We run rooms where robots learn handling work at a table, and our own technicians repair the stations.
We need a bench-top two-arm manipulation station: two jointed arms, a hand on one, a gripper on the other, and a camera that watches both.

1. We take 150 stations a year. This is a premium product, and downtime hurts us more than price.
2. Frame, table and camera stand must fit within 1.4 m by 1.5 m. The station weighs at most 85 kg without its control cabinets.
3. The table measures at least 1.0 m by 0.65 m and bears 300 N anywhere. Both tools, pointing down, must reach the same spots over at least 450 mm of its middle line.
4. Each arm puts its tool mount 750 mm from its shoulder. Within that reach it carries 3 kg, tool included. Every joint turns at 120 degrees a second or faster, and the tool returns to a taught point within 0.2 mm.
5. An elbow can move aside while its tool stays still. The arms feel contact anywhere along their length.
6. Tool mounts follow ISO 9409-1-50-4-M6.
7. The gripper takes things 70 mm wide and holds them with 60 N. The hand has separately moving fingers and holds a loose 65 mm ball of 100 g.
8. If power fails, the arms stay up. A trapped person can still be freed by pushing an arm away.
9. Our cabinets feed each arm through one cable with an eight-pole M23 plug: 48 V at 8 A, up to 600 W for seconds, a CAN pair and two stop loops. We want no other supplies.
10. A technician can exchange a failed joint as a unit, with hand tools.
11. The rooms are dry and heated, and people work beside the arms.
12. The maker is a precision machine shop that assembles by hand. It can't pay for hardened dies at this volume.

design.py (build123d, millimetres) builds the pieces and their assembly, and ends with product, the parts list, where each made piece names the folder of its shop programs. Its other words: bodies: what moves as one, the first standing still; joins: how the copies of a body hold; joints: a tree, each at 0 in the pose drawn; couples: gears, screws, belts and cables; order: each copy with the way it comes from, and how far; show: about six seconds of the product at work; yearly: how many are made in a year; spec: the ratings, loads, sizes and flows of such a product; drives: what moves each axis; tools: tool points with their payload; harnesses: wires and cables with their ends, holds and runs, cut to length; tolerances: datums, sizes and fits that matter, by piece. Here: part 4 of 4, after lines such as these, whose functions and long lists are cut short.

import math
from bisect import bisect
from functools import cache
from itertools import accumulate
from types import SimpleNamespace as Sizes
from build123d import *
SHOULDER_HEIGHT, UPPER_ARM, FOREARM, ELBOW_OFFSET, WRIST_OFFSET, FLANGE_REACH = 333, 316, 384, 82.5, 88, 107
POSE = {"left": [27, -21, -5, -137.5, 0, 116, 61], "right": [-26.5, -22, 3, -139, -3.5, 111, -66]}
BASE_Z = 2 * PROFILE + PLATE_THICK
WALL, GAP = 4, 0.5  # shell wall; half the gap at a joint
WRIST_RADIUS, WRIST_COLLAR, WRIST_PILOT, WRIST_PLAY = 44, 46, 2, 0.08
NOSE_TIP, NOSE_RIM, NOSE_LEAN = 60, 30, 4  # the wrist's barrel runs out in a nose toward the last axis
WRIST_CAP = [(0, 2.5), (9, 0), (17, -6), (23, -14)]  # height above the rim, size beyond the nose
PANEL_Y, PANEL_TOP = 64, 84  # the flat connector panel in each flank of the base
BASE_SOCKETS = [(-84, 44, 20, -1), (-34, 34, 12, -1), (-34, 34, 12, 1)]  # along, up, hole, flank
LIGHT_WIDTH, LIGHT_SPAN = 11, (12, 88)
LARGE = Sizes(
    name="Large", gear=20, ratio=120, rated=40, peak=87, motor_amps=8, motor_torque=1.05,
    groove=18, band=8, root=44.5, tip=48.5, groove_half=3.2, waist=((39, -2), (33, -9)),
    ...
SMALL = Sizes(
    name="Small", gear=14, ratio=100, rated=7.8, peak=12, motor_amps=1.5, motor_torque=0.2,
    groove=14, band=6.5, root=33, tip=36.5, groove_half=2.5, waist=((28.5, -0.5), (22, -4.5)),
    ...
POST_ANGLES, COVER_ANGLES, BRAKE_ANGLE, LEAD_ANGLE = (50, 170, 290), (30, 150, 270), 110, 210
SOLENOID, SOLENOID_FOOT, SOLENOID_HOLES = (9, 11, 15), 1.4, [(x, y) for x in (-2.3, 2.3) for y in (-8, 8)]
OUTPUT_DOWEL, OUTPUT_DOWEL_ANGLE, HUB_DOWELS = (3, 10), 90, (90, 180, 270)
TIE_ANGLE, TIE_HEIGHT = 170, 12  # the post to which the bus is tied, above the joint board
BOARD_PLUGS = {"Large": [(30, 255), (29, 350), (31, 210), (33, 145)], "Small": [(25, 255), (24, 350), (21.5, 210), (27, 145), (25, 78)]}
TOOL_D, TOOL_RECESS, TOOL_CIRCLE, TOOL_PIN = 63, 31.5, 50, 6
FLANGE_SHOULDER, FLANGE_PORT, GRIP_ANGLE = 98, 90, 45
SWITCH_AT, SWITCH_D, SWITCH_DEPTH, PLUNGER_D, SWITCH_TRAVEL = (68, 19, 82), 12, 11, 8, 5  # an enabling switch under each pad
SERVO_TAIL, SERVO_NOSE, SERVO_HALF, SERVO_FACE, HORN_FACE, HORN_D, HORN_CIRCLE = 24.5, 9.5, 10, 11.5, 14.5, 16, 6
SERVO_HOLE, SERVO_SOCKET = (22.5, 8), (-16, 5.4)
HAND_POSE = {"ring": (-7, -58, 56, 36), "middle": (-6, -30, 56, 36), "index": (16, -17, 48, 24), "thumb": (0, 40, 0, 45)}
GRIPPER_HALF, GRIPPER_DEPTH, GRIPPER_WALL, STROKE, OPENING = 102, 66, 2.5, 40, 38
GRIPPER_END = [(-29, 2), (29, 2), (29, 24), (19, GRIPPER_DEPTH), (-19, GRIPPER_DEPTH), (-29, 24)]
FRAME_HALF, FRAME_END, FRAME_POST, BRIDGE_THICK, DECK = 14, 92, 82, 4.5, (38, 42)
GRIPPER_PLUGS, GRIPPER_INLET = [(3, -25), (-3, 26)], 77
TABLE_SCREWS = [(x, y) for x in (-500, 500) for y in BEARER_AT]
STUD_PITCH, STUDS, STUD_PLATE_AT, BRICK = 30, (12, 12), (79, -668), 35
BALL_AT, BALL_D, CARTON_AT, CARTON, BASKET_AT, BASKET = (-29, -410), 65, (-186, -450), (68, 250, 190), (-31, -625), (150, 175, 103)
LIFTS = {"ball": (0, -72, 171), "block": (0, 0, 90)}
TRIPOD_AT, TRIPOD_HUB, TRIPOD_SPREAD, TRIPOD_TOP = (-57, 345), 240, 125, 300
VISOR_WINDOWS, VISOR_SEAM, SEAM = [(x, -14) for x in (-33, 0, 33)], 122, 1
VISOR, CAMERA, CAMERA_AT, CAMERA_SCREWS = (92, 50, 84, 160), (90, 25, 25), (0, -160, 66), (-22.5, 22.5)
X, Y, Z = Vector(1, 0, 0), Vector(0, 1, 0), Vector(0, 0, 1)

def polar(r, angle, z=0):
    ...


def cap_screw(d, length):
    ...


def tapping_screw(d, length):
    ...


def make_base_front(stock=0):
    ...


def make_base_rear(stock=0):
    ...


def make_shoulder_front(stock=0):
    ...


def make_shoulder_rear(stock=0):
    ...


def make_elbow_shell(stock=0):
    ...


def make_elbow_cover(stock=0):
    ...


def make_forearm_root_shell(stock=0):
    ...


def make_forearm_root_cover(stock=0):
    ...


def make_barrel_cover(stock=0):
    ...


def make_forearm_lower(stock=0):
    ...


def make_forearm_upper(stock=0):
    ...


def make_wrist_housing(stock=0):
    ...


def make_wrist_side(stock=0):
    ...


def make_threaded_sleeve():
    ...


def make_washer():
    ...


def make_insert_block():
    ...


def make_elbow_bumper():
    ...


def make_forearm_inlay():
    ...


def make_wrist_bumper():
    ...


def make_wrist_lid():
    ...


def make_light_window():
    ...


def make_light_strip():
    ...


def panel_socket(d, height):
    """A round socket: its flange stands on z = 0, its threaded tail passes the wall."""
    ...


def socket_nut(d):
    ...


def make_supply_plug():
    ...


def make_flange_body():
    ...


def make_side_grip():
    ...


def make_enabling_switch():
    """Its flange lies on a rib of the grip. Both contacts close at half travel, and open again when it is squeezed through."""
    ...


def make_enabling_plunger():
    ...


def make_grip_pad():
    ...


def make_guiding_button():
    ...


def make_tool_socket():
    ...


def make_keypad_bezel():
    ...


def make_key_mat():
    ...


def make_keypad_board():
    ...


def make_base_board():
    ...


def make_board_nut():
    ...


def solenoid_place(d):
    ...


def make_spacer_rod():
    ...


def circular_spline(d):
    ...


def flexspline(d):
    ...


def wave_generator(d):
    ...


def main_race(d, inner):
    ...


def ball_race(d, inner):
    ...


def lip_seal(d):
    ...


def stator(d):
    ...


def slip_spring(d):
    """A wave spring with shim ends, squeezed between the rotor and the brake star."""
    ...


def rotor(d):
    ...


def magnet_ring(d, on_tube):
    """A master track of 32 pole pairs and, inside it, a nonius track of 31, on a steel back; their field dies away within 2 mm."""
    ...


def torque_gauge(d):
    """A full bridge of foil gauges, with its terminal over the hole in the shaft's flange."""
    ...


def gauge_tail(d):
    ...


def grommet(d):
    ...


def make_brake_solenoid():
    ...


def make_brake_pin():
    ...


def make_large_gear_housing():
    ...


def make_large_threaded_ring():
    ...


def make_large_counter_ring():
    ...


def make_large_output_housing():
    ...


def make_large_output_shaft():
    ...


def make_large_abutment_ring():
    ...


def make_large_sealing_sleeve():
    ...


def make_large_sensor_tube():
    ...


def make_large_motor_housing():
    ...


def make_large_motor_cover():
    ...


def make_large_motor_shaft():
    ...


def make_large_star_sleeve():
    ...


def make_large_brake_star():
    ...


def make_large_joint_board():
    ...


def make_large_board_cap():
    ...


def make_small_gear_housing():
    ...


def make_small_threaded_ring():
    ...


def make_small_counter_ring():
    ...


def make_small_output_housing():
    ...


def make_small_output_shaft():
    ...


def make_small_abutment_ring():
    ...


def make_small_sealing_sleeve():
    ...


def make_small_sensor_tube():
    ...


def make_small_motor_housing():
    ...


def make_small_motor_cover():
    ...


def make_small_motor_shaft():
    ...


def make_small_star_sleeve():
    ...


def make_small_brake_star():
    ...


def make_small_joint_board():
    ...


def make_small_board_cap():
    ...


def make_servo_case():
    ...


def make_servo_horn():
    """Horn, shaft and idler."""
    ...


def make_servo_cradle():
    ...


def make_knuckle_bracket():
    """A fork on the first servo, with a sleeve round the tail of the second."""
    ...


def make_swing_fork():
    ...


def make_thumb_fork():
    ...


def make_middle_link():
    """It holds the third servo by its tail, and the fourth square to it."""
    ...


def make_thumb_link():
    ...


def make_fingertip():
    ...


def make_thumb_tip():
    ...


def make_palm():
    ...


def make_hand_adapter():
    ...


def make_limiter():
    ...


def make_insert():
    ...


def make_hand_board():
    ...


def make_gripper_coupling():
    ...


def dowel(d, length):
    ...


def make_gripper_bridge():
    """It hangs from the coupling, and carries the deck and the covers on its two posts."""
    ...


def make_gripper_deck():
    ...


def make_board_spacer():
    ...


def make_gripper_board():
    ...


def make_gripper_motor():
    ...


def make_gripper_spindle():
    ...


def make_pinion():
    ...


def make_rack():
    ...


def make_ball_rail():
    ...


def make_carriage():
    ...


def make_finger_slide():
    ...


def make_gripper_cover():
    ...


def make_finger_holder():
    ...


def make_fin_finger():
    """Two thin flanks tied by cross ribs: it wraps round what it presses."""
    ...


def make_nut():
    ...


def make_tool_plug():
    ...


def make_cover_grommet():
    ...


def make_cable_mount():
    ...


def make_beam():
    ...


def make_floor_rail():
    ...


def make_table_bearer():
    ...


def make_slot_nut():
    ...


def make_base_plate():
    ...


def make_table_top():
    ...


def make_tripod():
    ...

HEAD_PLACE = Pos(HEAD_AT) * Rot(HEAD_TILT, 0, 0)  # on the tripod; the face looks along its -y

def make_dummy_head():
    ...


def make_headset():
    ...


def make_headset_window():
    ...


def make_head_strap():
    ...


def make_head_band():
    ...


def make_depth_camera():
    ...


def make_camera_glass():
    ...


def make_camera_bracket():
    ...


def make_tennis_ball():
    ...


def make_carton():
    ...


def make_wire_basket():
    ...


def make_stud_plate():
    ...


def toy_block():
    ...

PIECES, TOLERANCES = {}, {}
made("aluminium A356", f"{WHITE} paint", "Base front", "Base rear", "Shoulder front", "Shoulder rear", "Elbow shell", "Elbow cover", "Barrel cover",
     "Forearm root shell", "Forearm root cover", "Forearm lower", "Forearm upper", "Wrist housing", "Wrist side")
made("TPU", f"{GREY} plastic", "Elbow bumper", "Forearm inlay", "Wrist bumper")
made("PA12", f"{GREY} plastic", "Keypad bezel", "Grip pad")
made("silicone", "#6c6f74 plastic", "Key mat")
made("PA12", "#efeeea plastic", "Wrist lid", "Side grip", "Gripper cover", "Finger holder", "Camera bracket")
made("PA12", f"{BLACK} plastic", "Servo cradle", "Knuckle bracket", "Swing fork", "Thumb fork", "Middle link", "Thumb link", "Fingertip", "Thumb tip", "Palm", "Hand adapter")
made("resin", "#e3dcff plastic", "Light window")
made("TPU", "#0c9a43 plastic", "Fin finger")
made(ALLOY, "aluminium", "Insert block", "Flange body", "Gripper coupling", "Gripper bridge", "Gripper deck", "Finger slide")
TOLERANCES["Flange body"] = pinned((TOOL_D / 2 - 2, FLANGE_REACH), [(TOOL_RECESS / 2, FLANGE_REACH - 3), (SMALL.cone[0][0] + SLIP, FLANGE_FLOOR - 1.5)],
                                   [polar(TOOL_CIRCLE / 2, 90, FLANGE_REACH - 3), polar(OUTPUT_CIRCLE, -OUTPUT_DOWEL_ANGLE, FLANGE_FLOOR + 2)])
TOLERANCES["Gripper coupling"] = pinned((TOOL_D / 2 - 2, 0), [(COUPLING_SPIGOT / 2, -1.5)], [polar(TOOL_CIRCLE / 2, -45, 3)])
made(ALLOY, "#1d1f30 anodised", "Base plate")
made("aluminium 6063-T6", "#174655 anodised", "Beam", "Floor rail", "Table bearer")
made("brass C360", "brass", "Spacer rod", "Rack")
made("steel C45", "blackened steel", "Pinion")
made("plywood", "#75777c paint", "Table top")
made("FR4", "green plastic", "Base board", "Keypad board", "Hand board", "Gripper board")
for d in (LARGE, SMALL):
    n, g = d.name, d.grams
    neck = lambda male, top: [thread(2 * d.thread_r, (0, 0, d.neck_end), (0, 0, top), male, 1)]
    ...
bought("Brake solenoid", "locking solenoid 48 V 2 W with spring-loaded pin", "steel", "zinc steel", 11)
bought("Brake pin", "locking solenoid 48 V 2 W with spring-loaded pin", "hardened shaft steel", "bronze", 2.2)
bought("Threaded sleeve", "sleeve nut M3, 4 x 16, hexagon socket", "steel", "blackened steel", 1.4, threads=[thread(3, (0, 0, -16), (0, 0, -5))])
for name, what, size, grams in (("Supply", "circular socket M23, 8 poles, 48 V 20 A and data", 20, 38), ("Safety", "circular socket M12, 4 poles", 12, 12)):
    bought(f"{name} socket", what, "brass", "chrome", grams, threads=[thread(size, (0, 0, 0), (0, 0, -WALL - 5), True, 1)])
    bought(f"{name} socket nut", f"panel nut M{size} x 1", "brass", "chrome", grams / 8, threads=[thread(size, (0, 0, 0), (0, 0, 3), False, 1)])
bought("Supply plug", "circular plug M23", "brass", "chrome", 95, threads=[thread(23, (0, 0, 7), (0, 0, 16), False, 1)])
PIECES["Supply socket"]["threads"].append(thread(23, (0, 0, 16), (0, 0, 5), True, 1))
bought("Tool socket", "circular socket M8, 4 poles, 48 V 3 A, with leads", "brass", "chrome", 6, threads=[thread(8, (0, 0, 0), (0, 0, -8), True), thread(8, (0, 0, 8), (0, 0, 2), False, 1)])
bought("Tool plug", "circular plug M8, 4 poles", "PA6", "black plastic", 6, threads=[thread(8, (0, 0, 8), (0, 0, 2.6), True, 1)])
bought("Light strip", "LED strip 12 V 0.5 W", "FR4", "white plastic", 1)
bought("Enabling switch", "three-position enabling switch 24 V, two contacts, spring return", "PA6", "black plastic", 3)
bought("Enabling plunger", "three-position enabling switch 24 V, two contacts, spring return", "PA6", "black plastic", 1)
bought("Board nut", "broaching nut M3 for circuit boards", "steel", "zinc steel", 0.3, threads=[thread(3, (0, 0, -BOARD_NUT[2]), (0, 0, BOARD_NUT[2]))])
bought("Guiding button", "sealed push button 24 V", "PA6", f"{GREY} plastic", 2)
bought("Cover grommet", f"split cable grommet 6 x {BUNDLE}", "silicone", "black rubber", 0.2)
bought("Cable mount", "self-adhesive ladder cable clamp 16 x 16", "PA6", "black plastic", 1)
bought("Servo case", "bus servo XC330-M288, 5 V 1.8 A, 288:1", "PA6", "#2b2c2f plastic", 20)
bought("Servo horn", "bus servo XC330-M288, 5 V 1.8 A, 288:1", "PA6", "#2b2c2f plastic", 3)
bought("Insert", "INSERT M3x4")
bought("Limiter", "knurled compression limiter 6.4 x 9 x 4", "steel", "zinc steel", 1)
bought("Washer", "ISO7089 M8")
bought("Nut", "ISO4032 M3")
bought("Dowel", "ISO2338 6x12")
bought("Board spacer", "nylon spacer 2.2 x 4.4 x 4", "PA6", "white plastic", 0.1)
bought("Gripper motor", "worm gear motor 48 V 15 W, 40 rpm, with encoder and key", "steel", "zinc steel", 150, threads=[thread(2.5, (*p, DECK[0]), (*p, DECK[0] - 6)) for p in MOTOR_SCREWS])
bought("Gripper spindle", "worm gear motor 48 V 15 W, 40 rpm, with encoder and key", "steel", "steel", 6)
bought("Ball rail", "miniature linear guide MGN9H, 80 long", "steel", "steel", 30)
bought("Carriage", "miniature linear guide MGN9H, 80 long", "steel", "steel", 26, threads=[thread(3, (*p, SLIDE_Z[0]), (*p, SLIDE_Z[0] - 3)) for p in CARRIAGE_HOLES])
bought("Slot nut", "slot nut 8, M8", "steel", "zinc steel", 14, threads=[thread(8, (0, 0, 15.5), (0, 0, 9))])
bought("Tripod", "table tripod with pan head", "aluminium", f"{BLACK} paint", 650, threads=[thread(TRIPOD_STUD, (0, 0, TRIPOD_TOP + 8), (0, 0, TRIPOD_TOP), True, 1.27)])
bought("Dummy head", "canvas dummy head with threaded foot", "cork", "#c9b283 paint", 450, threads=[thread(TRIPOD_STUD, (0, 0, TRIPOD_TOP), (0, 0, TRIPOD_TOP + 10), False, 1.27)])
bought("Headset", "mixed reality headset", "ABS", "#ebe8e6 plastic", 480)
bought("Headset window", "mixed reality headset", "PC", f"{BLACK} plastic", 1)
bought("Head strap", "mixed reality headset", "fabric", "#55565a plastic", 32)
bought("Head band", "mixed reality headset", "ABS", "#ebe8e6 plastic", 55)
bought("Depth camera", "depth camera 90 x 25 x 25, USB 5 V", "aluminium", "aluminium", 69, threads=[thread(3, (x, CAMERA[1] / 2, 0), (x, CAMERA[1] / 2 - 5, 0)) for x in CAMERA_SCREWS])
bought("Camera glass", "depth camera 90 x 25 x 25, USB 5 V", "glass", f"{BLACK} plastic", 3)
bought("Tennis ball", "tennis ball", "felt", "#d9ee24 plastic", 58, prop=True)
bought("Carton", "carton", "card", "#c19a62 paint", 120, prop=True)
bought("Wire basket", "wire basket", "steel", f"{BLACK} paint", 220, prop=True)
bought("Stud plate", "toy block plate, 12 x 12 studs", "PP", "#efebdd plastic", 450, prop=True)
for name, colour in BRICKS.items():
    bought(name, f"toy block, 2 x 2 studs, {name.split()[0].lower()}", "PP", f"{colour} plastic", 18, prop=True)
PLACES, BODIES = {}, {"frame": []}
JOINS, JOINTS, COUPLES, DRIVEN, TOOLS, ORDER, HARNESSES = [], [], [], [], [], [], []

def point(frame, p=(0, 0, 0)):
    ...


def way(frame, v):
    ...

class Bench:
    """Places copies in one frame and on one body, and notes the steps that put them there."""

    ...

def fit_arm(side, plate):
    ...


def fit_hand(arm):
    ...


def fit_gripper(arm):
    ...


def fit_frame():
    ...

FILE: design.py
def fit_table():
    table = Bench(Pos(0, 0, BASE_Z), "frame")
    top = table.put("Table top", -Y, 800)
    table.screws(8, 16, [(*p, -8) for p in TABLE_SCREWS], Z)
    table.put("Carton", Z, 10, Pos(CARTON_AT), rests=top)
    table.put("Wire basket", Z, 10, Pos(BASKET_AT), rests=top)
    ball = table.on("ball", Pos(*BALL_AT, BALL_D / 2))
    ball.put("Tennis ball", Z, 10)
    x, y = STUD_PLATE_AT
    under = table.put("Stud plate", Z, 10, Pos(x + STUDS[0] * STUD_PITCH / 2, y + STUDS[1] * STUD_PITCH / 2), rests=top)
    stack = table.on(at=Pos(x + STUD_PITCH, y + (STUDS[1] - 1) * STUD_PITCH, 18))
    for k, name in enumerate(("Yellow block", "Tan block", "Tan block")):
        under = stack.put(name, Z, 25, Pos(0, 0, k * BRICK), rests=under)
    brick = stack.on("block", Pos(0, 0, 3 * BRICK))
    brick.put("Orange block", Z, 25)
    for thing in (ball, brick):
        lift = Vector(LIFTS[thing.body])
        thing.joint(thing.body, "frame", lift.normalized(), span=[0, round(lift.length)], kind="slide")
        JOINTS[-1]["loose"] = True


def fit_camera_head():
    stand = Bench(Pos(TRIPOD_AT), "frame")
    tripod = stand.put("Tripod")
    dummy = stand.put("Dummy head", Z, 20)
    head = stand.on(at=HEAD_PLACE)
    visor = head.step([head.copy("Headset"), *(head.copy("Headset window", Pos(x, -VISOR[3], z)) for x, z in VISOR_WINDOWS)], -Y, 130)[0]
    strap = head.copy("Head strap", tie=dummy)
    ORDER.append({"put": [strap], "in_place": "tied"})
    head.put("Head band", Y)
    head.put("Camera bracket", Z, 20, glue=visor)
    camera = head.step([head.copy(piece, Pos(CAMERA_AT)) for piece in ("Depth camera", "Camera glass")], -Y, 20)[0]
    head.screws(3, 8, [(x, CAMERA_AT[1] + CAMERA[1] / 2 + 4, CAMERA_AT[2]) for x in CAMERA_SCREWS], Y)
    return Sizes(bench=head, stand=stand, camera=camera, visor=visor, tripod=tripod)


PLATES = fit_frame()
ARMS = {side: fit_arm(side, PLATES[side]) for side in POSE}
HAND = fit_hand(ARMS["left"])
GRIPPER = fit_gripper(ARMS["right"])
fit_table()
WATCHER = fit_camera_head()

# ================================================================ wiring
# 48 V, 8 A (12.5 A for seconds; the cabinet plans its moves within 600 W): M23 socket, time-lag fuse and two stop relays on the base board,
#   then from joint board to joint board on two cores a pole, with the CAN pair. A chopper behind the relays takes what the motors give back.
#   Each joint board drives its motor (8 A large, 1.5 A small) and its brake solenoid, carries both encoders and reads its torque gauge.
#   The small boards pass the rail on through 3 A, and through 1 A to the tool socket and so the gripper board.
#   The last one also reads the keypad, both channels of the enabling switches and the guiding button, and ends the CAN bus.
# 12 V, 0.3 A: base board, for the lights and the relays. Two stop loops run through the supply cable to the stop button at the cabinet:
#   when one opens, the motors brake the arm, and after half a second the relays open and the pins drop.
#   The two M12 sockets take an outside enabling device and an activation button, each with two channels, if these are used.
# 5 V, 30 A, fused at 12 A: bench supply, along the outside of the left arm to the hand board, which switches and fuses each finger's chain at 3 A.
#   The servos' own limits share that out. USB runs beside it, with a loop through a third contact of the stop button that cuts the fingers.
# 5 V USB: the computer, for the depth camera.
# The way through each link, in its own frame
LINK_WAYS = [[(0, 0, -125), (0, -17, -101), (0, -41, -77), (-6, -68, -58), (-8, -95, -44)],
             [(0, -70, 0), (0, -78, -23), (-2, -68, -47), (-5, -44, -71), (-8, -31, -92)],
             [(0, 0, -55), (24, 24, -40), (46, 42, -33), (50, 66, -33), (60, 88, -27), (78, 96, -24)],
             [(83, 68, 0), (66, 72, -14), (50, 58, -24), (42, 39, -26), (18, 31, -34)],
             [(0, 0, -220), (0, 6, -196), (0, 30, -172), (-8, 54, -148), (-18, 68, -124)],
             [(0, 0, 27), (24, 14, 38), (48, 28, 24), (60, 32, 6)]]
LINK_LENGTHS, FOREARM_TAPE = [170, 150, 175, 150, 165, 130], (-23.2, 76, -100)
PLAIN, TWIN = (1, 2, 3, 4), (1, 2, 3, 6, 4, 5)  # pins of supply, return, CAN high and low, second supply and return
FLANGE_PLUGS = {"tool": ("PicoBlade 4", (0, 5, 96), (-1, 0, 0)), "grip": ("PicoBlade 5", (0, -5, 96), (1, 0, 0))}
GRIP_NETS = {"+3V3": (7, "orange"), "GND": (8, "blue"), "ENABLE_A": (11, "violet"), "ENABLE_B": (12, "brown"), "GUIDE": (5, "white")}  # pin on the last joint board
SOCKET_BACKS = [((x, flank * (PANEL_Y - WALL - 5), z), Y * -flank) for x, z, _, flank in BASE_SOCKETS]
PALM_WAYS = {"ring": [(6, -50, 8), (22, -51, 14), (33, -51, 23)], "middle": [(4, -43, 8), (22, -38, 6), (36, -23, 9), (39, -14, 22)],
             "index": [(0, -22, 7), (18, 12, 3), (36, 23, 9), (39, 32, 22)], "thumb": [(-12, -24, 7), (-54, -14, 5), (-66, 0, 12), (-60, 9, 22)]}
SERVO_LEADS = {"ring": (60, 85, 105, 66), "middle": (85, 85, 105, 66), "index": (115, 85, 105, 66), "thumb": (110, 90, 105, 32)}


def terminal(bench, on, by, at, out, row=None, **more):
    return {"on": on, "by": by, "at": point(bench.frame, at), "out": way(bench.frame, out), **({"row": way(bench.frame, row)} if row else {}), **more}


def header(board, number, **more):
    return {"board": board, "ref": f"J{number}", **more}


def hold(bench, at, along, **how):
    return {**how, "at": point(bench.frame, at), "along": way(bench.frame, along)}


def through(bench, *points):
    return [point(bench.frame, p) for p in points]


def harness(name, after, ends, runs, wires=(), **more):
    HARNESSES.append({"name": name, **({"after": after} if after else {}), "ends": ends, "runs": runs, "wires": list(wires), **more})


def bus_wires(a, b, size, amps, supply="+48V", pins=(PLAIN, PLAIN)):
    """Supply, return and the CAN pair; with six pins, a second core for each pole."""
    power = [(supply, f"{size} red", amps), ("GND", f"{size} black", amps)]
    pair = "AWG30" if pins[0] != PLAIN else "AWG28"
    cores = [*power, ("CANH", f"{pair} yellow", 0.05), ("CANL", f"{pair} green", 0.05), *power]
    return [[net, f"{a}.{p}", f"{b}.{q}", f"{wire} PTFE", load] for (net, wire, load), p, q in zip(cores, *pins)]


def signal_wires(a, b, nets, first=1, size="AWG30"):
    return [[net, f"{a}.{first + k}", f"{b}.{k + 1}", f"{size} {colour} PTFE", 0.05] for k, (net, colour) in enumerate(zip(nets, ("orange", "blue", "white", "grey")))]


def wire_drive(arm, k):
    drive = arm.drive[k]
    d, fixed, out = drive.d, drive.fixed, drive.out
    _, outlet, motor, brake, *_ = BOARD_PLUGS[d.name]
    over = lambda r, angle, height: polar(r, angle, d.board_top + height)
    lead_r = d.cover_r + 2
    harness(f"{drive.name} motor lead", drive.last,
            {"motor": terminal(fixed, drive.stator, "lead", d.lead_at, Z, polar(1, LEAD_ANGLE + 90), pitch=1.8), "board": header(drive.board, 3, amps=8.5 if d is LARGE else 3)},
            [["motor", 65 if d is LARGE else 45, *through(fixed, over(lead_r + 1, LEAD_ANGLE, 2), over((lead_r + motor[0]) / 2, LEAD_ANGLE, 24 if d is LARGE else 15)), "board"]],
            [[phase, f"motor.{pin}", f"board.{pin}", f"AWG{18 if d is LARGE else 24} {colour} PTFE", d.motor_amps] for pin, (phase, colour) in enumerate(zip("UVW", ("yellow", "red", "black")), 1)])
    harness(f"{drive.name} brake lead", drive.last,
            {"coil": terminal(fixed.on(at=solenoid_place(d)), drive.solenoid, "lead", (0, 4, SOLENOID[2]), Z, X, pitch=1.5), "board": header(drive.board, 4)},
            [["coil", 30, *through(fixed, over(brake[0] - 3, brake[1] - 12, 16)), "board"]], signal_wires("coil", "board", ("+48V", "BRAKE"), size="AWG24"))

    # The bus twists in the drive's tube, between the tie on the cap and the grommet on the output; both are closed at mid-travel.
    ends = {"out": header(drive.board, 2), "gauge": terminal(out, drive.tail, "lead", polar(d.hub_circle, d.gauge_angle, d.floor[0] - 3), -Z, Y, pitch=0.7)}
    holds = {"tie": hold(fixed, over(0, 0, TIE_HEIGHT), -Z, tie=drive.cap), "grommet": hold(out, (0, 0, d.tube_end + 1.5), -Z, by=drive.grommet)}
    runs = [["out", 56 if d is LARGE else 48, *through(fixed, over(outlet[0] / 2, outlet[1], 32)), "tie", round(d.board_top + TIE_HEIGHT - d.tube_end), "grommet"],
            ["grommet", 30 if d is LARGE else 26, *through(out, polar(d.hub_circle / 2, d.gauge_angle, d.floor[0] - 11)), "gauge"]]
    wires = signal_wires("out", "gauge", ("+3V3", "GND", "TORQUE_P", "TORQUE_N"), 7)
    if k < 7:
        wires += bus_wires("out", "in", "AWG22", 4, pins=(TWIN, TWIN)) if d is LARGE else bus_wires("out", "in", "AWG24", 3, "ONWARD>+48V", (TWIN[:4], TWIN))
        ends["in"] = header(arm.drive[k + 1].board, 1, fitted_in_place=d is SMALL)
        via = ["grommet", LINK_LENGTHS[k - 1], *through(arm.link[k], *LINK_WAYS[k - 1])]
        if k == 5:
            holds["neck"] = hold(arm.link[k], FOREARM_TAPE, (0, 0.3, 1), by="tape", on=arm.shells[k], after=arm.shells[k])
            via += ["neck", 115, *through(arm.link[k], (-8, 92, -56), (2, 102, -36))]
        runs.append({"via": [*via, "in"], "cover": "braid"})
    else:
        ends |= {name: flange_plug(arm, name, -1) for name in FLANGE_PLUGS}
        runs += [["grommet", 24, name] for name in FLANGE_PLUGS]
        wires += bus_wires("out", "tool", "AWG28", 1, "TOOL>+48V", ((4, *TWIN[1:4]), PLAIN))
        wires += [[net, f"out.{source}", f"grip.{pin}", f"AWG30 {colour} PTFE", 0.01] for pin, (net, (source, colour)) in enumerate(GRIP_NETS.items(), 1)]
    harness(f"{drive.name} bus", drive.last, ends, runs, wires, holds=holds)


def flange_plug(arm, name, half):
    """One half of a plug pair in the flange's bore, open to the tool face."""
    kind, at, out = FLANGE_PLUGS[name]
    return {"by": kind, "body": arm.grip.body, "at": point(arm.grip.frame, at), "out": way(arm.grip.frame, Vector(out) * half),
            "row": way(arm.grip.frame, Z), "fitted_in_place": True, "after": arm.gripped,
            "mates": f"{arm.side} J7 bus.{name}" if half > 0 else f"{arm.side} {name} lead.plug"}


def wire_flange(arm):
    """The socket is screwed in with its leads free, and the grip is wired on the bench. Both switches lie in series in each channel."""
    grip, (x, y, z) = arm.grip, SWITCH_AT
    harness(f"{arm.side} tool lead", arm.tool_socket,
            {"plug": flange_plug(arm, "tool", 1), "socket": terminal(grip, arm.tool_socket, "lead", (8 - WRIST_RADIUS, 0, FLANGE_PORT), X, Y, pitch=0.9)},
            [["plug", 36, *through(grip, (-15, 0, FLANGE_PORT)), "socket"]], bus_wires("plug", "socket", "AWG28", 1))
    ends = {name: terminal(grip, switch, "solder", (x - SWITCH_D / 2, end * (y - SWITCH_DEPTH + 2), z), -X, Z, pitch=1.5) for name, switch, end in zip("ab", arm.switches, (1, -1))}
    ends |= {"plug": flange_plug(arm, "grip", 1), "button": terminal(grip, arm.button, "solder", (51, 0, 68), Z, Y, pitch=2)}
    links = [("+3V3", "plug.1", "a.1"), ("+3V3", "a.2", "b.1"), ("ENABLE_A", "b.2", "plug.3"), ("GND", "plug.2", "a.3"), ("GND", "a.4", "b.3"),
             ("ENABLE_B", "b.4", "plug.4"), ("GND", "a.3", "button.1"), ("GUIDE", "button.2", "plug.5")]
    harness(f"{arm.side} grip lead", arm.switches[-1], ends,
            [["plug", 46, *through(grip, (15, 0, FLANGE_PORT)), "fork"], *(["fork", 27, end] for end in ("a", "b", "button"))],
            [[net, a, b, f"AWG30 {GRIP_NETS[net][1]} PTFE", 0.01] for net, a, b in links], holds={"fork": hold(grip, (WRIST_RADIUS + 2, 0, FLANGE_PORT), X)})


def wire_arm(arm):
    side, base = arm.side, arm.link[0]
    back = lambda k: terminal(base, arm.sockets[k], "solder", *SOCKET_BACKS[k], X, pitch=2)
    loops = lambda name: [f"{net}_{channel}" for channel in "AB" for net in ("TEST", name)]
    harness(f"{side} inlet", arm.wired, {"socket": back(0), "board": header(arm.board, 1), "stop": header(arm.board, 3, keyed="by colour")},
            [{"via": ["socket", 52, *through(base, (-92, -32, 48)), "board"], "cover": "twisted"}, ["socket", 62, *through(base, (-80, -28, 46)), "stop"]],
            bus_wires("socket", "board", "AWG22", 4, "SUPPLY", ((*PLAIN, 1, 2), TWIN)) + signal_wires("socket", "stop", loops("STOP"), 5, "AWG26"))
    harness(f"{side} enabling input", arm.wired, {"socket": back(1), "board": header(arm.board, 4, keyed="by colour")},
            [["socket", 70, *through(base, (-50, -30, 38)), "board"]], signal_wires("socket", "board", loops("ALLOW")))
    harness(f"{side} activation input", arm.wired, {"socket": back(2), "board": header(arm.board, 7, keyed="by colour")},
            [["socket", 66, *through(base, (-44, 30, 42)), "board"]], signal_wires("socket", "board", loops("ACTIVE")))
    harness(f"{side} base bus", arm.drive[1].group, {"out": header(arm.board, 2, after=arm.wired, keyed="by colour"), "in": header(arm.drive[1].board, 1)},
            [{"via": ["out", 100, *through(base, (-60, 22, 46), (-24, 27, 38)), "in"], "cover": "twisted"}], bus_wires("out", "in", "AWG22", 4, "DRIVES>+48V", (TWIN, TWIN)))
    for strip, number, hand in zip(arm.strips, (6, 5), (1, -1)):
        foot = (LIGHT_WIDTH / 2 - 1.5, hand * (PANEL_Y - 2), sum(LIGHT_SPAN) / 2 - 19)
        harness(f"{side} light {number - 4}", arm.wired,
                {"board": header(arm.board, number, keyed="by colour"), "strip": terminal(base, strip, "solder", foot, Y * -hand, X, pitch=2)},
                [["board", 140, *through(base, (-66, hand * 30, 30), (-30, hand * 20, 14), (0, hand * 36, 22)), "strip"]], signal_wires("board", "strip", ("+12V", "LIGHT")))
    for k in range(1, 8):
        wire_drive(arm, k)
    wire_flange(arm)
    harness(f"{side} keypad lead", arm.drive[7].group, {"board": header(arm.drive[7].board, 5), "keys": header(arm.keypad, 1)},
            [["board", 85, "keys"]], signal_wires("board", "keys", ("+3V3", "GND", "KEYS", "LAMP")))
    x, z, *_ = BASE_SOCKETS[0]
    harness(f"{side} supply cable", None,
            {"plug": terminal(base, arm.sockets[0], "M23 8", (x, -PANEL_Y - 62, z), -Y, drawn=arm.plug),
             "cabinet": {"by": "open", "at": point(base.frame, (-330, -205, 6 - BASE_Z)), "out": way(base.frame, X)}},
            [["plug", 355, *through(base, (x - 14, -175, z - 18), (-160, -200, -6), (-262, -205, -10), (-295, -205, -55)), "cabinet"]],
            cables=[{"kind": f"{'grey' if side == 'left' else 'black'} 8x0.25 twisted pair robot cable", "d": 9, "from": "plug", "to": "cabinet",
                     "cores": [[net, str(pin), str(pin), colour, amps] for pin, (net, colour, amps) in
                               enumerate((("SUPPLY", "red 1.5 mm2", 8), ("GND", "black 1.5 mm2", 8), ("CANH", "yellow", 0.05), ("CANL", "green", 0.05),
                                          *zip(loops("STOP"), ("orange", "blue", "white", "grey"), [0.05] * 4)), 1)]}])


def wire_gripper(arm, gripper):
    body = gripper.bench
    harness("gripper motor lead", gripper.wired, {"motor": terminal(body, gripper.motor, "lead", (6, 12, DECK[0] - 19.5), Y, X, pitch=1), "board": header(gripper.board, 2)},
            [["motor", 45, *through(body, (7, 26, 18), (0, 30, 16)), "board"]],
            [[net, f"motor.{pin}", f"board.{pin}", f"AWG28 {colour} PTFE", 0.4] for pin, (net, colour) in
             enumerate(zip(("U", "V", "+3V3", "GND", "COUNT_A", "COUNT_B"), ("red", "black", "orange", "blue", "white", "grey")), 1)])
    harness("gripper cable", gripper.inlet,
            {"board": header(gripper.board, 1, fitted_in_place=True),
             "plug": terminal(arm.grip, arm.tool_socket, "M8 4", (-WRIST_RADIUS - 22, 0, FLANGE_PORT), -X, drawn=gripper.plug, after=gripper.plug)},
            [["board", 25, "grommet"], {"via": ["grommet", 32, "plug"], "cover": "shrink"}], bus_wires("board", "plug", "AWG24", 1),
            holds={"grommet": hold(body, (0, GRIPPER_INLET, GRIPPER_END[0][1] + GRIPPER_WALL / 2), -Z, by=gripper.inlet)})


def wire_finger(hand, name, number):
    """From the board to the first servo, and on from each servo to the next."""
    finger, thumb = hand.fingers[name], name == "thumb"
    root, knuckle, swing, middle, _ = finger.chain
    port = lambda k, end: terminal(finger.cases[k], finger.servos[k], "JST EH 3", (SERVO_SOCKET[0], -SERVO_HALF, end * SERVO_SOCKET[1]), -Y, Z, keyed="either socket serves")
    ends = [(header(hand.board, number, keyed="any socket serves"), port(0, 1 if thumb else -1)), (port(0, -1 if thumb else 1), port(1, -1)), (port(1, 1), port(2, -1)), (port(2, 1), port(3, -1))]
    ways = [through(hand.bench, *PALM_WAYS[name]), through(root, (-12, 6, 32)) + through(knuckle, (8, 12, 42), (20, 20, 30)),
            through(knuckle, (30, 21, 8)) + through(swing, (14, 20, 8)) + through(middle, (12, 7, 22)),
            through(middle, (25, -5, 23)) if thumb else through(middle, (17, -12, 22), (32, -18, 26), (48, -14, 28), (53, -7, 22))]
    for k, ((a, b), points, length) in enumerate(zip(ends, ways, SERVO_LEADS[name]), 1):
        supply = "+5V" if k > 1 else f"FINGER_{number - 2}>+5V"
        harness(f"{name} lead {k}", finger.group, {"a": a, "b": b}, [["a", length, *points, "b"]],
                [[net, f"a.{pin}", f"b.{pin}", "AWG24 black silicone", amps] for pin, (net, amps) in enumerate((("GND", 3), (supply, 3), ("DATA", 0.05)), 1)])


def wire_hand(arm, hand):
    for number, name in enumerate(hand.fingers, 3):
        wire_finger(hand, name, number)
    # The loops are long enough for the whole range of each axis
    palm, wrist, elbow, base = hand.bench, arm.link[6], arm.link[3], arm.link[0]
    over_lid, heading = NOSE_RIM + WRIST_CAP[-1][0] + 7.5, (-0.6, 0.8, 0)
    splice = hold(wrist, (5, -2, over_lid), heading, by="splice", body=wrist.body)
    far = {"by": "open", "at": point(base.frame, (-400, -70, 5 - BASE_Z)), "out": way(base.frame, X)}
    harness("hand supply", hand.last, {"power": header(hand.board, 1), "data": header(hand.board, 2), "splice": splice, "bench": far},
            [["power", 52, *through(palm, (-22, -58, 23)), "fork"], ["data", 55, *through(palm, (-28, -52, 17)), "fork"],
             ["fork", 325, *through(palm, (-60, -100, 18), (-110, -70, 30), (-140, -50, 60), (-110, -85, 75)), *through(wrist, (-10, -56, 72), (18, -32, 66)), "splice"],
             ["splice", 15, "wrist"], ["wrist", 520, *through(wrist, (-126, 61, 70)), "elbow"],
             ["elbow", 1250, *through(elbow, (20, -90, 62), (-40, -99, 30)), *through(base, (-300, -110, 380), (-330, -90, 150), (-290, -75, 20)), "bench"]],
            [[net, f"{a}.{pin}", f"{b}.{pin}", f"{size} {colour} silicone", 10] for pin, (net, colour) in enumerate((("GND", "black"), ("+5V", "red")), 1)
             for a, b, size in (("power", "splice", "AWG16"), ("splice", "bench", "AWG12"))],
            cables=[{"kind": "grey 4x0.08 screened robot cable", "d": 2.6, "from": "data", "to": "bench",
                     "cores": [["STOP", "1", "6", "blue", 0.05], ["USB_N", "2", "3", "white", 0.05], ["USB_P", "3", "4", "green", 0.05], ["GND", "4", "5", "black", 0.05]]}],
            holds={"fork": hold(palm, (-32, -84, 17), (-0.6, -1, 0)), "wrist": hold(wrist, (-4, 10, over_lid), heading, by="tape", on=arm.lid),
                   "elbow": hold(elbow, (ELBOW_OFFSET, -66, 59.5), -X, by="tape", on=arm.bumpers[1])})


def wire_camera(watcher):
    head, stand = watcher.bench, watcher.stand
    harness("camera cable", None,
            {"camera": terminal(head, watcher.camera, "USB-C", Vector(CAMERA_AT) - X * CAMERA[0] / 2, -X, Y), "computer": {"by": "open", "at": point(stand.frame, (-100, 195, 4)), "out": [0, -1, 0]}},
            [["camera", 185, *through(head, (-101, -135, 54), (-104, -70, 10)), "temple"], ["temple", 630, *through(stand, (-102, 87, 430), (-100, 62, 300), (-100, 62, 70)), "computer"]],
            holds={"temple": hold(head, (-VISOR[0] - 7.5, -20, 0), Y, by="tape", on=watcher.visor)},
            cables=[{"kind": "white USB cable", "d": 4.5, "from": "camera", "to": "computer", "amps": 0.7}])


for arm in ARMS.values():
    wire_arm(arm)
wire_gripper(ARMS["right"], GRIPPER)
wire_hand(ARMS["left"], HAND)
wire_camera(WATCHER)


def copies(name, piece):
    return [place * piece for place in PLACES[name]]


if __name__ == "__main__":
    assembly = Compound(children=[
        *copies("Floor rail", make_floor_rail()),  # Floor rail
        *copies("Slot nut", make_slot_nut()),  # Slot nut
        *copies("Table bearer", make_table_bearer()),  # Table bearer
        *copies("Beam", make_beam()),  # Beam
        *copies("Screw M8x40", cap_screw(8, 40)),  # Screw M8x40
        *copies("Base plate", make_base_plate()),  # Base plate
        *copies("Screw M8x16", cap_screw(8, 16)),  # Screw M8x16
        *copies("Large gear housing", make_large_gear_housing()),  # Large gear housing
        *copies("Large circular spline", circular_spline(LARGE)),  # Large circular spline
        *copies("Screw M3x16", cap_screw(3, 16)),  # Screw M3x16
        *copies("Large lip seal", lip_seal(LARGE)),  # Large lip seal
        *copies("Large counter ring", make_large_counter_ring()),  # Large counter ring
        *copies("Large main bearing inner", main_race(LARGE, True)),  # Large main bearing inner
        *copies("Large main bearing outer", main_race(LARGE, False)),  # Large main bearing outer
        *copies("Large threaded ring", make_large_threaded_ring()),  # Large threaded ring
        *copies("Large output shaft", make_large_output_shaft()),  # Large output shaft
        *copies("Large torque gauge", torque_gauge(LARGE)),  # Large torque gauge
        *copies("Large gauge tail", gauge_tail(LARGE)),  # Large gauge tail
        *copies("Large sealing sleeve", make_large_sealing_sleeve()),  # Large sealing sleeve
        *copies("Large flexspline", flexspline(LARGE)),  # Large flexspline
        *copies("Large abutment ring", make_large_abutment_ring()),  # Large abutment ring
        *copies("Screw M3x12", cap_screw(3, 12)),  # Screw M3x12
        *copies("Large output housing", make_large_output_housing()),  # Large output housing
        *copies("Screw M3x20", cap_screw(3, 20)),  # Screw M3x20
        *copies("Screw M3x10", cap_screw(3, 10)),  # Screw M3x10
        *copies("Large motor housing", make_large_motor_housing()),  # Large motor housing
        *copies("Large stator", stator(LARGE)),  # Large stator
        *copies("Large motor shaft", make_large_motor_shaft()),  # Large motor shaft
        *copies("Large rotor", rotor(LARGE)),  # Large rotor
        *copies("Large star sleeve", make_large_star_sleeve()),  # Large star sleeve
        *copies("Large slip spring", slip_spring(LARGE)),  # Large slip spring
        *copies("Large brake star", make_large_brake_star()),  # Large brake star
        *copies("Large motor cover", make_large_motor_cover()),  # Large motor cover
        *copies("Large shaft bearing inner", ball_race(LARGE, True)),  # Large shaft bearing inner
        *copies("Large shaft bearing outer", ball_race(LARGE, False)),  # Large shaft bearing outer
        *copies("Screw M2x8", cap_screw(2, 8)),  # Screw M2x8
        *copies("Large wave generator", wave_generator(LARGE)),  # Large wave generator
        *copies("Screw M3x8", cap_screw(3, 8)),  # Screw M3x8
        *copies("Brake solenoid", make_brake_solenoid()),  # Brake solenoid
        *copies("Brake pin", make_brake_pin()),  # Brake pin
        *copies("Screw M2x4", cap_screw(2, 4)),  # Screw M2x4
        *copies("Spacer rod", make_spacer_rod()),  # Spacer rod
        *copies("Large motor encoder ring", magnet_ring(LARGE, False)),  # Large motor encoder ring
        *copies("Large joint board", make_large_joint_board()),  # Large joint board
        *copies("Large sensor tube", make_large_sensor_tube()),  # Large sensor tube
        *copies("Large output encoder ring", magnet_ring(LARGE, True)),  # Large output encoder ring
        *copies("Large board cap", make_large_board_cap()),  # Large board cap
        *copies("Screw M2.5x8", cap_screw(2.5, 8)),  # Screw M2.5x8
        *copies("Large grommet", grommet(LARGE)),  # Large grommet
        *copies("Insert block", make_insert_block()),  # Insert block
        *copies("Small gear housing", make_small_gear_housing()),  # Small gear housing
        *copies("Small circular spline", circular_spline(SMALL)),  # Small circular spline
        *copies("Small lip seal", lip_seal(SMALL)),  # Small lip seal
        *copies("Small counter ring", make_small_counter_ring()),  # Small counter ring
        *copies("Small main bearing inner", main_race(SMALL, True)),  # Small main bearing inner
        *copies("Small main bearing outer", main_race(SMALL, False)),  # Small main bearing outer
        *copies("Small threaded ring", make_small_threaded_ring()),  # Small threaded ring
        *copies("Small output shaft", make_small_output_shaft()),  # Small output shaft
        *copies("Small torque gauge", torque_gauge(SMALL)),  # Small torque gauge
        *copies("Small gauge tail", gauge_tail(SMALL)),  # Small gauge tail
        *copies("Small sealing sleeve", make_small_sealing_sleeve()),  # Small sealing sleeve
        *copies("Small flexspline", flexspline(SMALL)),  # Small flexspline
        *copies("Small abutment ring", make_small_abutment_ring()),  # Small abutment ring
        *copies("Small output housing", make_small_output_housing()),  # Small output housing
        *copies("Screw M2.5x16", cap_screw(2.5, 16)),  # Screw M2.5x16
        *copies("Screw M2x6", cap_screw(2, 6)),  # Screw M2x6
        *copies("Small motor housing", make_small_motor_housing()),  # Small motor housing
        *copies("Small stator", stator(SMALL)),  # Small stator
        *copies("Small motor shaft", make_small_motor_shaft()),  # Small motor shaft
        *copies("Small rotor", rotor(SMALL)),  # Small rotor
        *copies("Small star sleeve", make_small_star_sleeve()),  # Small star sleeve
        *copies("Small slip spring", slip_spring(SMALL)),  # Small slip spring
        *copies("Small brake star", make_small_brake_star()),  # Small brake star
        *copies("Small motor cover", make_small_motor_cover()),  # Small motor cover
        *copies("Small shaft bearing inner", ball_race(SMALL, True)),  # Small shaft bearing inner
        *copies("Small shaft bearing outer", ball_race(SMALL, False)),  # Small shaft bearing outer
        *copies("Small wave generator", wave_generator(SMALL)),  # Small wave generator
        *copies("Small motor encoder ring", magnet_ring(SMALL, False)),  # Small motor encoder ring
        *copies("Small joint board", make_small_joint_board()),  # Small joint board
        *copies("Small sensor tube", make_small_sensor_tube()),  # Small sensor tube
        *copies("Small output encoder ring", magnet_ring(SMALL, True)),  # Small output encoder ring
        *copies("Small board cap", make_small_board_cap()),  # Small board cap
        *copies("Small grommet", grommet(SMALL)),  # Small grommet
        *copies("Base rear", make_base_rear()),  # Base rear
        *copies("Base board", make_base_board()),  # Base board
        *copies("Supply socket", panel_socket(20, 16)),  # Supply socket
        *copies("Supply socket nut", socket_nut(20)),  # Supply socket nut
        *copies("Safety socket", panel_socket(12, 12)),  # Safety socket
        *copies("Safety socket nut", socket_nut(12)),  # Safety socket nut
        *copies("Board nut", make_board_nut()),  # Board nut
        *copies("Dowel", dowel(TOOL_PIN, 12)),  # Dowel
        *copies("Dowel 2.5x8", dowel(*LARGE.dowel)),  # Dowel 2.5x8
        *copies("Dowel 2x6", dowel(*SMALL.dowel)),  # Dowel 2x6
        *copies("Dowel 3x10", dowel(*OUTPUT_DOWEL)),  # Dowel 3x10
        *copies("Washer", make_washer()),  # Washer
        *copies("Screw M8x20", cap_screw(8, 20)),  # Screw M8x20
        *copies("Base front", make_base_front()),  # Base front
        *copies("Light window", make_light_window()),  # Light window
        *copies("Light strip", make_light_strip()),  # Light strip
        *copies("Threaded sleeve", make_threaded_sleeve()),  # Threaded sleeve
        *copies("Supply plug", make_supply_plug()),  # Supply plug
        *copies("Shoulder rear", make_shoulder_rear()),  # Shoulder rear
        *copies("Shoulder front", make_shoulder_front()),  # Shoulder front
        *copies("Barrel cover", make_barrel_cover()),  # Barrel cover
        *copies("Elbow shell", make_elbow_shell()),  # Elbow shell
        *copies("Elbow cover", make_elbow_cover()),  # Elbow cover
        *copies("Screw M3x25", cap_screw(3, 25)),  # Screw M3x25
        *copies("Forearm root shell", make_forearm_root_shell()),  # Forearm root shell
        *copies("Forearm root cover", make_forearm_root_cover()),  # Forearm root cover
        *copies("Forearm upper", make_forearm_upper()),  # Forearm upper
        *copies("Forearm lower", make_forearm_lower()),  # Forearm lower
        *copies("Wrist housing", make_wrist_housing()),  # Wrist housing
        *copies("Keypad bezel", make_keypad_bezel()),  # Keypad bezel
        *copies("Key mat", make_key_mat()),  # Key mat
        *copies("Keypad board", make_keypad_board()),  # Keypad board
        *copies("Tapping screw 2x6", tapping_screw(2, 6)),  # Tapping screw 2x6
        *copies("Wrist side", make_wrist_side()),  # Wrist side
        *copies("Flange body", make_flange_body()),  # Flange body
        *copies("Tool socket", make_tool_socket()),  # Tool socket
        *copies("Side grip", make_side_grip()),  # Side grip
        *copies("Enabling switch", make_enabling_switch()),  # Enabling switch
        *copies("Enabling plunger", make_enabling_plunger()),  # Enabling plunger
        *copies("Guiding button", make_guiding_button()),  # Guiding button
        *copies("Grip pad", make_grip_pad()),  # Grip pad
        *copies("Elbow bumper", make_elbow_bumper()),  # Elbow bumper
        *copies("Forearm inlay", make_forearm_inlay()),  # Forearm inlay
        *copies("Wrist bumper", make_wrist_bumper()),  # Wrist bumper
        *copies("Wrist lid", make_wrist_lid()),  # Wrist lid
        *copies("Hand adapter", make_hand_adapter()),  # Hand adapter
        *copies("Insert", make_insert()),  # Insert
        *copies("Limiter", make_limiter()),  # Limiter
        *copies("Screw M6x12", cap_screw(6, 12)),  # Screw M6x12
        *copies("Palm", make_palm()),  # Palm
        *copies("Hand board", make_hand_board()),  # Hand board
        *copies("Servo case", make_servo_case()),  # Servo case
        *copies("Servo horn", make_servo_horn()),  # Servo horn
        *copies("Knuckle bracket", make_knuckle_bracket()),  # Knuckle bracket
        *copies("Swing fork", make_swing_fork()),  # Swing fork
        *copies("Tapping screw 2x5", tapping_screw(2, 5)),  # Tapping screw 2x5
        *copies("Middle link", make_middle_link()),  # Middle link
        *copies("Fingertip", make_fingertip()),  # Fingertip
        *copies("Servo cradle", make_servo_cradle()),  # Servo cradle
        *copies("Tapping screw 2x8", tapping_screw(2, 8)),  # Tapping screw 2x8
        *copies("Thumb fork", make_thumb_fork()),  # Thumb fork
        *copies("Thumb link", make_thumb_link()),  # Thumb link
        *copies("Thumb tip", make_thumb_tip()),  # Thumb tip
        *copies("Gripper deck", make_gripper_deck()),  # Gripper deck
        *copies("Gripper motor", make_gripper_motor()),  # Gripper motor
        *copies("Gripper spindle", make_gripper_spindle()),  # Gripper spindle
        *copies("Screw M2.5x6", cap_screw(2.5, 6)),  # Screw M2.5x6
        *copies("Board spacer", make_board_spacer()),  # Board spacer
        *copies("Gripper board", make_gripper_board()),  # Gripper board
        *copies("Pinion", make_pinion()),  # Pinion
        *copies("Gripper bridge", make_gripper_bridge()),  # Gripper bridge
        *copies("Ball rail", make_ball_rail()),  # Ball rail
        *copies("Screw M3x6", cap_screw(3, 6)),  # Screw M3x6
        *copies("Carriage", make_carriage()),  # Carriage
        *copies("Rack", make_rack()),  # Rack
        *copies("Finger slide", make_finger_slide()),  # Finger slide
        *copies("Screw M2x10", cap_screw(2, 10)),  # Screw M2x10
        *copies("Gripper coupling", make_gripper_coupling()),  # Gripper coupling
        *copies("Gripper cover", make_gripper_cover()),  # Gripper cover
        *copies("Cover grommet", make_cover_grommet()),  # Cover grommet
        *copies("Finger holder", make_finger_holder()),  # Finger holder
        *copies("Fin finger", make_fin_finger()),  # Fin finger
        *copies("Screw M3x35", cap_screw(3, 35)),  # Screw M3x35
        *copies("Nut", make_nut()),  # Nut
        *copies("Screw M6x16", cap_screw(6, 16)),  # Screw M6x16
        *copies("Tool plug", make_tool_plug()),  # Tool plug
        *copies("Cable mount", make_cable_mount()),  # Cable mount
        *copies("Table top", make_table_top()),  # Table top
        *copies("Carton", make_carton()),  # Carton
        *copies("Wire basket", make_wire_basket()),  # Wire basket
        *copies("Tennis ball", make_tennis_ball()),  # Tennis ball

        *copies("Stud plate", make_stud_plate()),  # Stud plate
        *copies("Yellow block", toy_block()),  # Yellow block
        *copies("Tan block", toy_block()),  # Tan block
        *copies("Orange block", toy_block()),  # Orange block
        *copies("Tripod", make_tripod()),  # Tripod
        *copies("Dummy head", make_dummy_head()),  # Dummy head
        *copies("Headset", make_headset()),  # Headset
        *copies("Headset window", make_headset_window()),  # Headset window
        *copies("Head strap", make_head_strap()),  # Head strap
        *copies("Head band", make_head_band()),  # Head band
        *copies("Camera bracket", make_camera_bracket()),  # Camera bracket
        *copies("Depth camera", make_depth_camera()),  # Depth camera
        *copies("Camera glass", make_camera_glass()),  # Camera glass
    ])


def arms(left, right):
    return {f"{side} J{k}": angle for side, angles in zip(POSE, (left, right)) for k, angle in enumerate(angles, 1)}


def fingers(*poses):
    return {f"{name} {joint}": angle - drawn for name, pose in zip(HAND_POSE, poses)
            for joint, angle, drawn in zip(("knuckle", "swing", "middle", "tip"), pose, HAND_POSE[name])}


def lifting(thirds, left, right):
    return {"move": arms(left, right) | {name: round(Vector(lift).length * thirds / 3) for name, lift in LIFTS.items()}, "seconds": 0.5, "steady": True}


SHOW = [{"move": arms((2, 12, -12, 17, 52, -19, -37), (-10, -6, 15, -1, -45, 11, 26)) | fingers((46, 0, 40, 25), (36, 0, 40, 25), (36, 0, 40, 25), (15, 90, -15, 10)) | {"gripper": -175}, "seconds": 1.6},
        {"move": arms((10.7, 22.7, 10.7, 15.8, 0, 7.3, -2.5), (-7, 7.6, -12.2, 4.2, 0.9, 9.6, -20)) | {"gripper": 0}, "seconds": 1.5},
        {"move": arms((11.9, 44.2, 9.2, 9.6, -3.4, 35.1, -0.2), (-8.7, 17.2, -10.9, -3.7, 2.5, 26.9, -21.3)), "seconds": 1.1},
        {"move": fingers((48, 6, 42, 30), (44, 0, 40, 30), (46, -4, 42, 30), (22, 90, 3, 22)) | {"gripper": -36}, "seconds": 0.6},
        lifting(1, (10.3, 39.3, 9.4, 13, -2.3, 26.7, -2.8), (-8, 14, -11.5, -2.1, 1.9, 22.1, -20.9)),
        lifting(2, (9.2, 35.9, 9, 18.2, -1.4, 18.2, -4.9), (-7.6, 11.2, -11.9, -0.1, 1.4, 17.4, -20.5)),
        lifting(3, (8.3, 34.1, 8.5, 25, -1, 9.6, -6.7), (-7.2, 8.9, -12.1, 2.3, 1, 12.7, -20.2))]

product = {
    "name": "Two-arm manipulation station",
    "yearly": 150,
    "pieces": PIECES,
    "bodies": BODIES,
    "joins": JOINS,
    "joints": JOINTS,
    "couples": COUPLES,
    "drives": DRIVEN,
    "tools": TOOLS,
    "harnesses": HARNESSES,
    "tolerances": TOLERANCES,
    "order": ORDER,
    "show": SHOW,
    # Two arms of 18 kg, hand 0.7, gripper 0.8, headset and camera 0.6; frame, plates, table, tripod and things on the table are an estimate.
    "spec": {"grams": 79000, "volts": 48, "mates": [[arm.flange, "PCD 50"] for arm in ARMS.values()]},
}
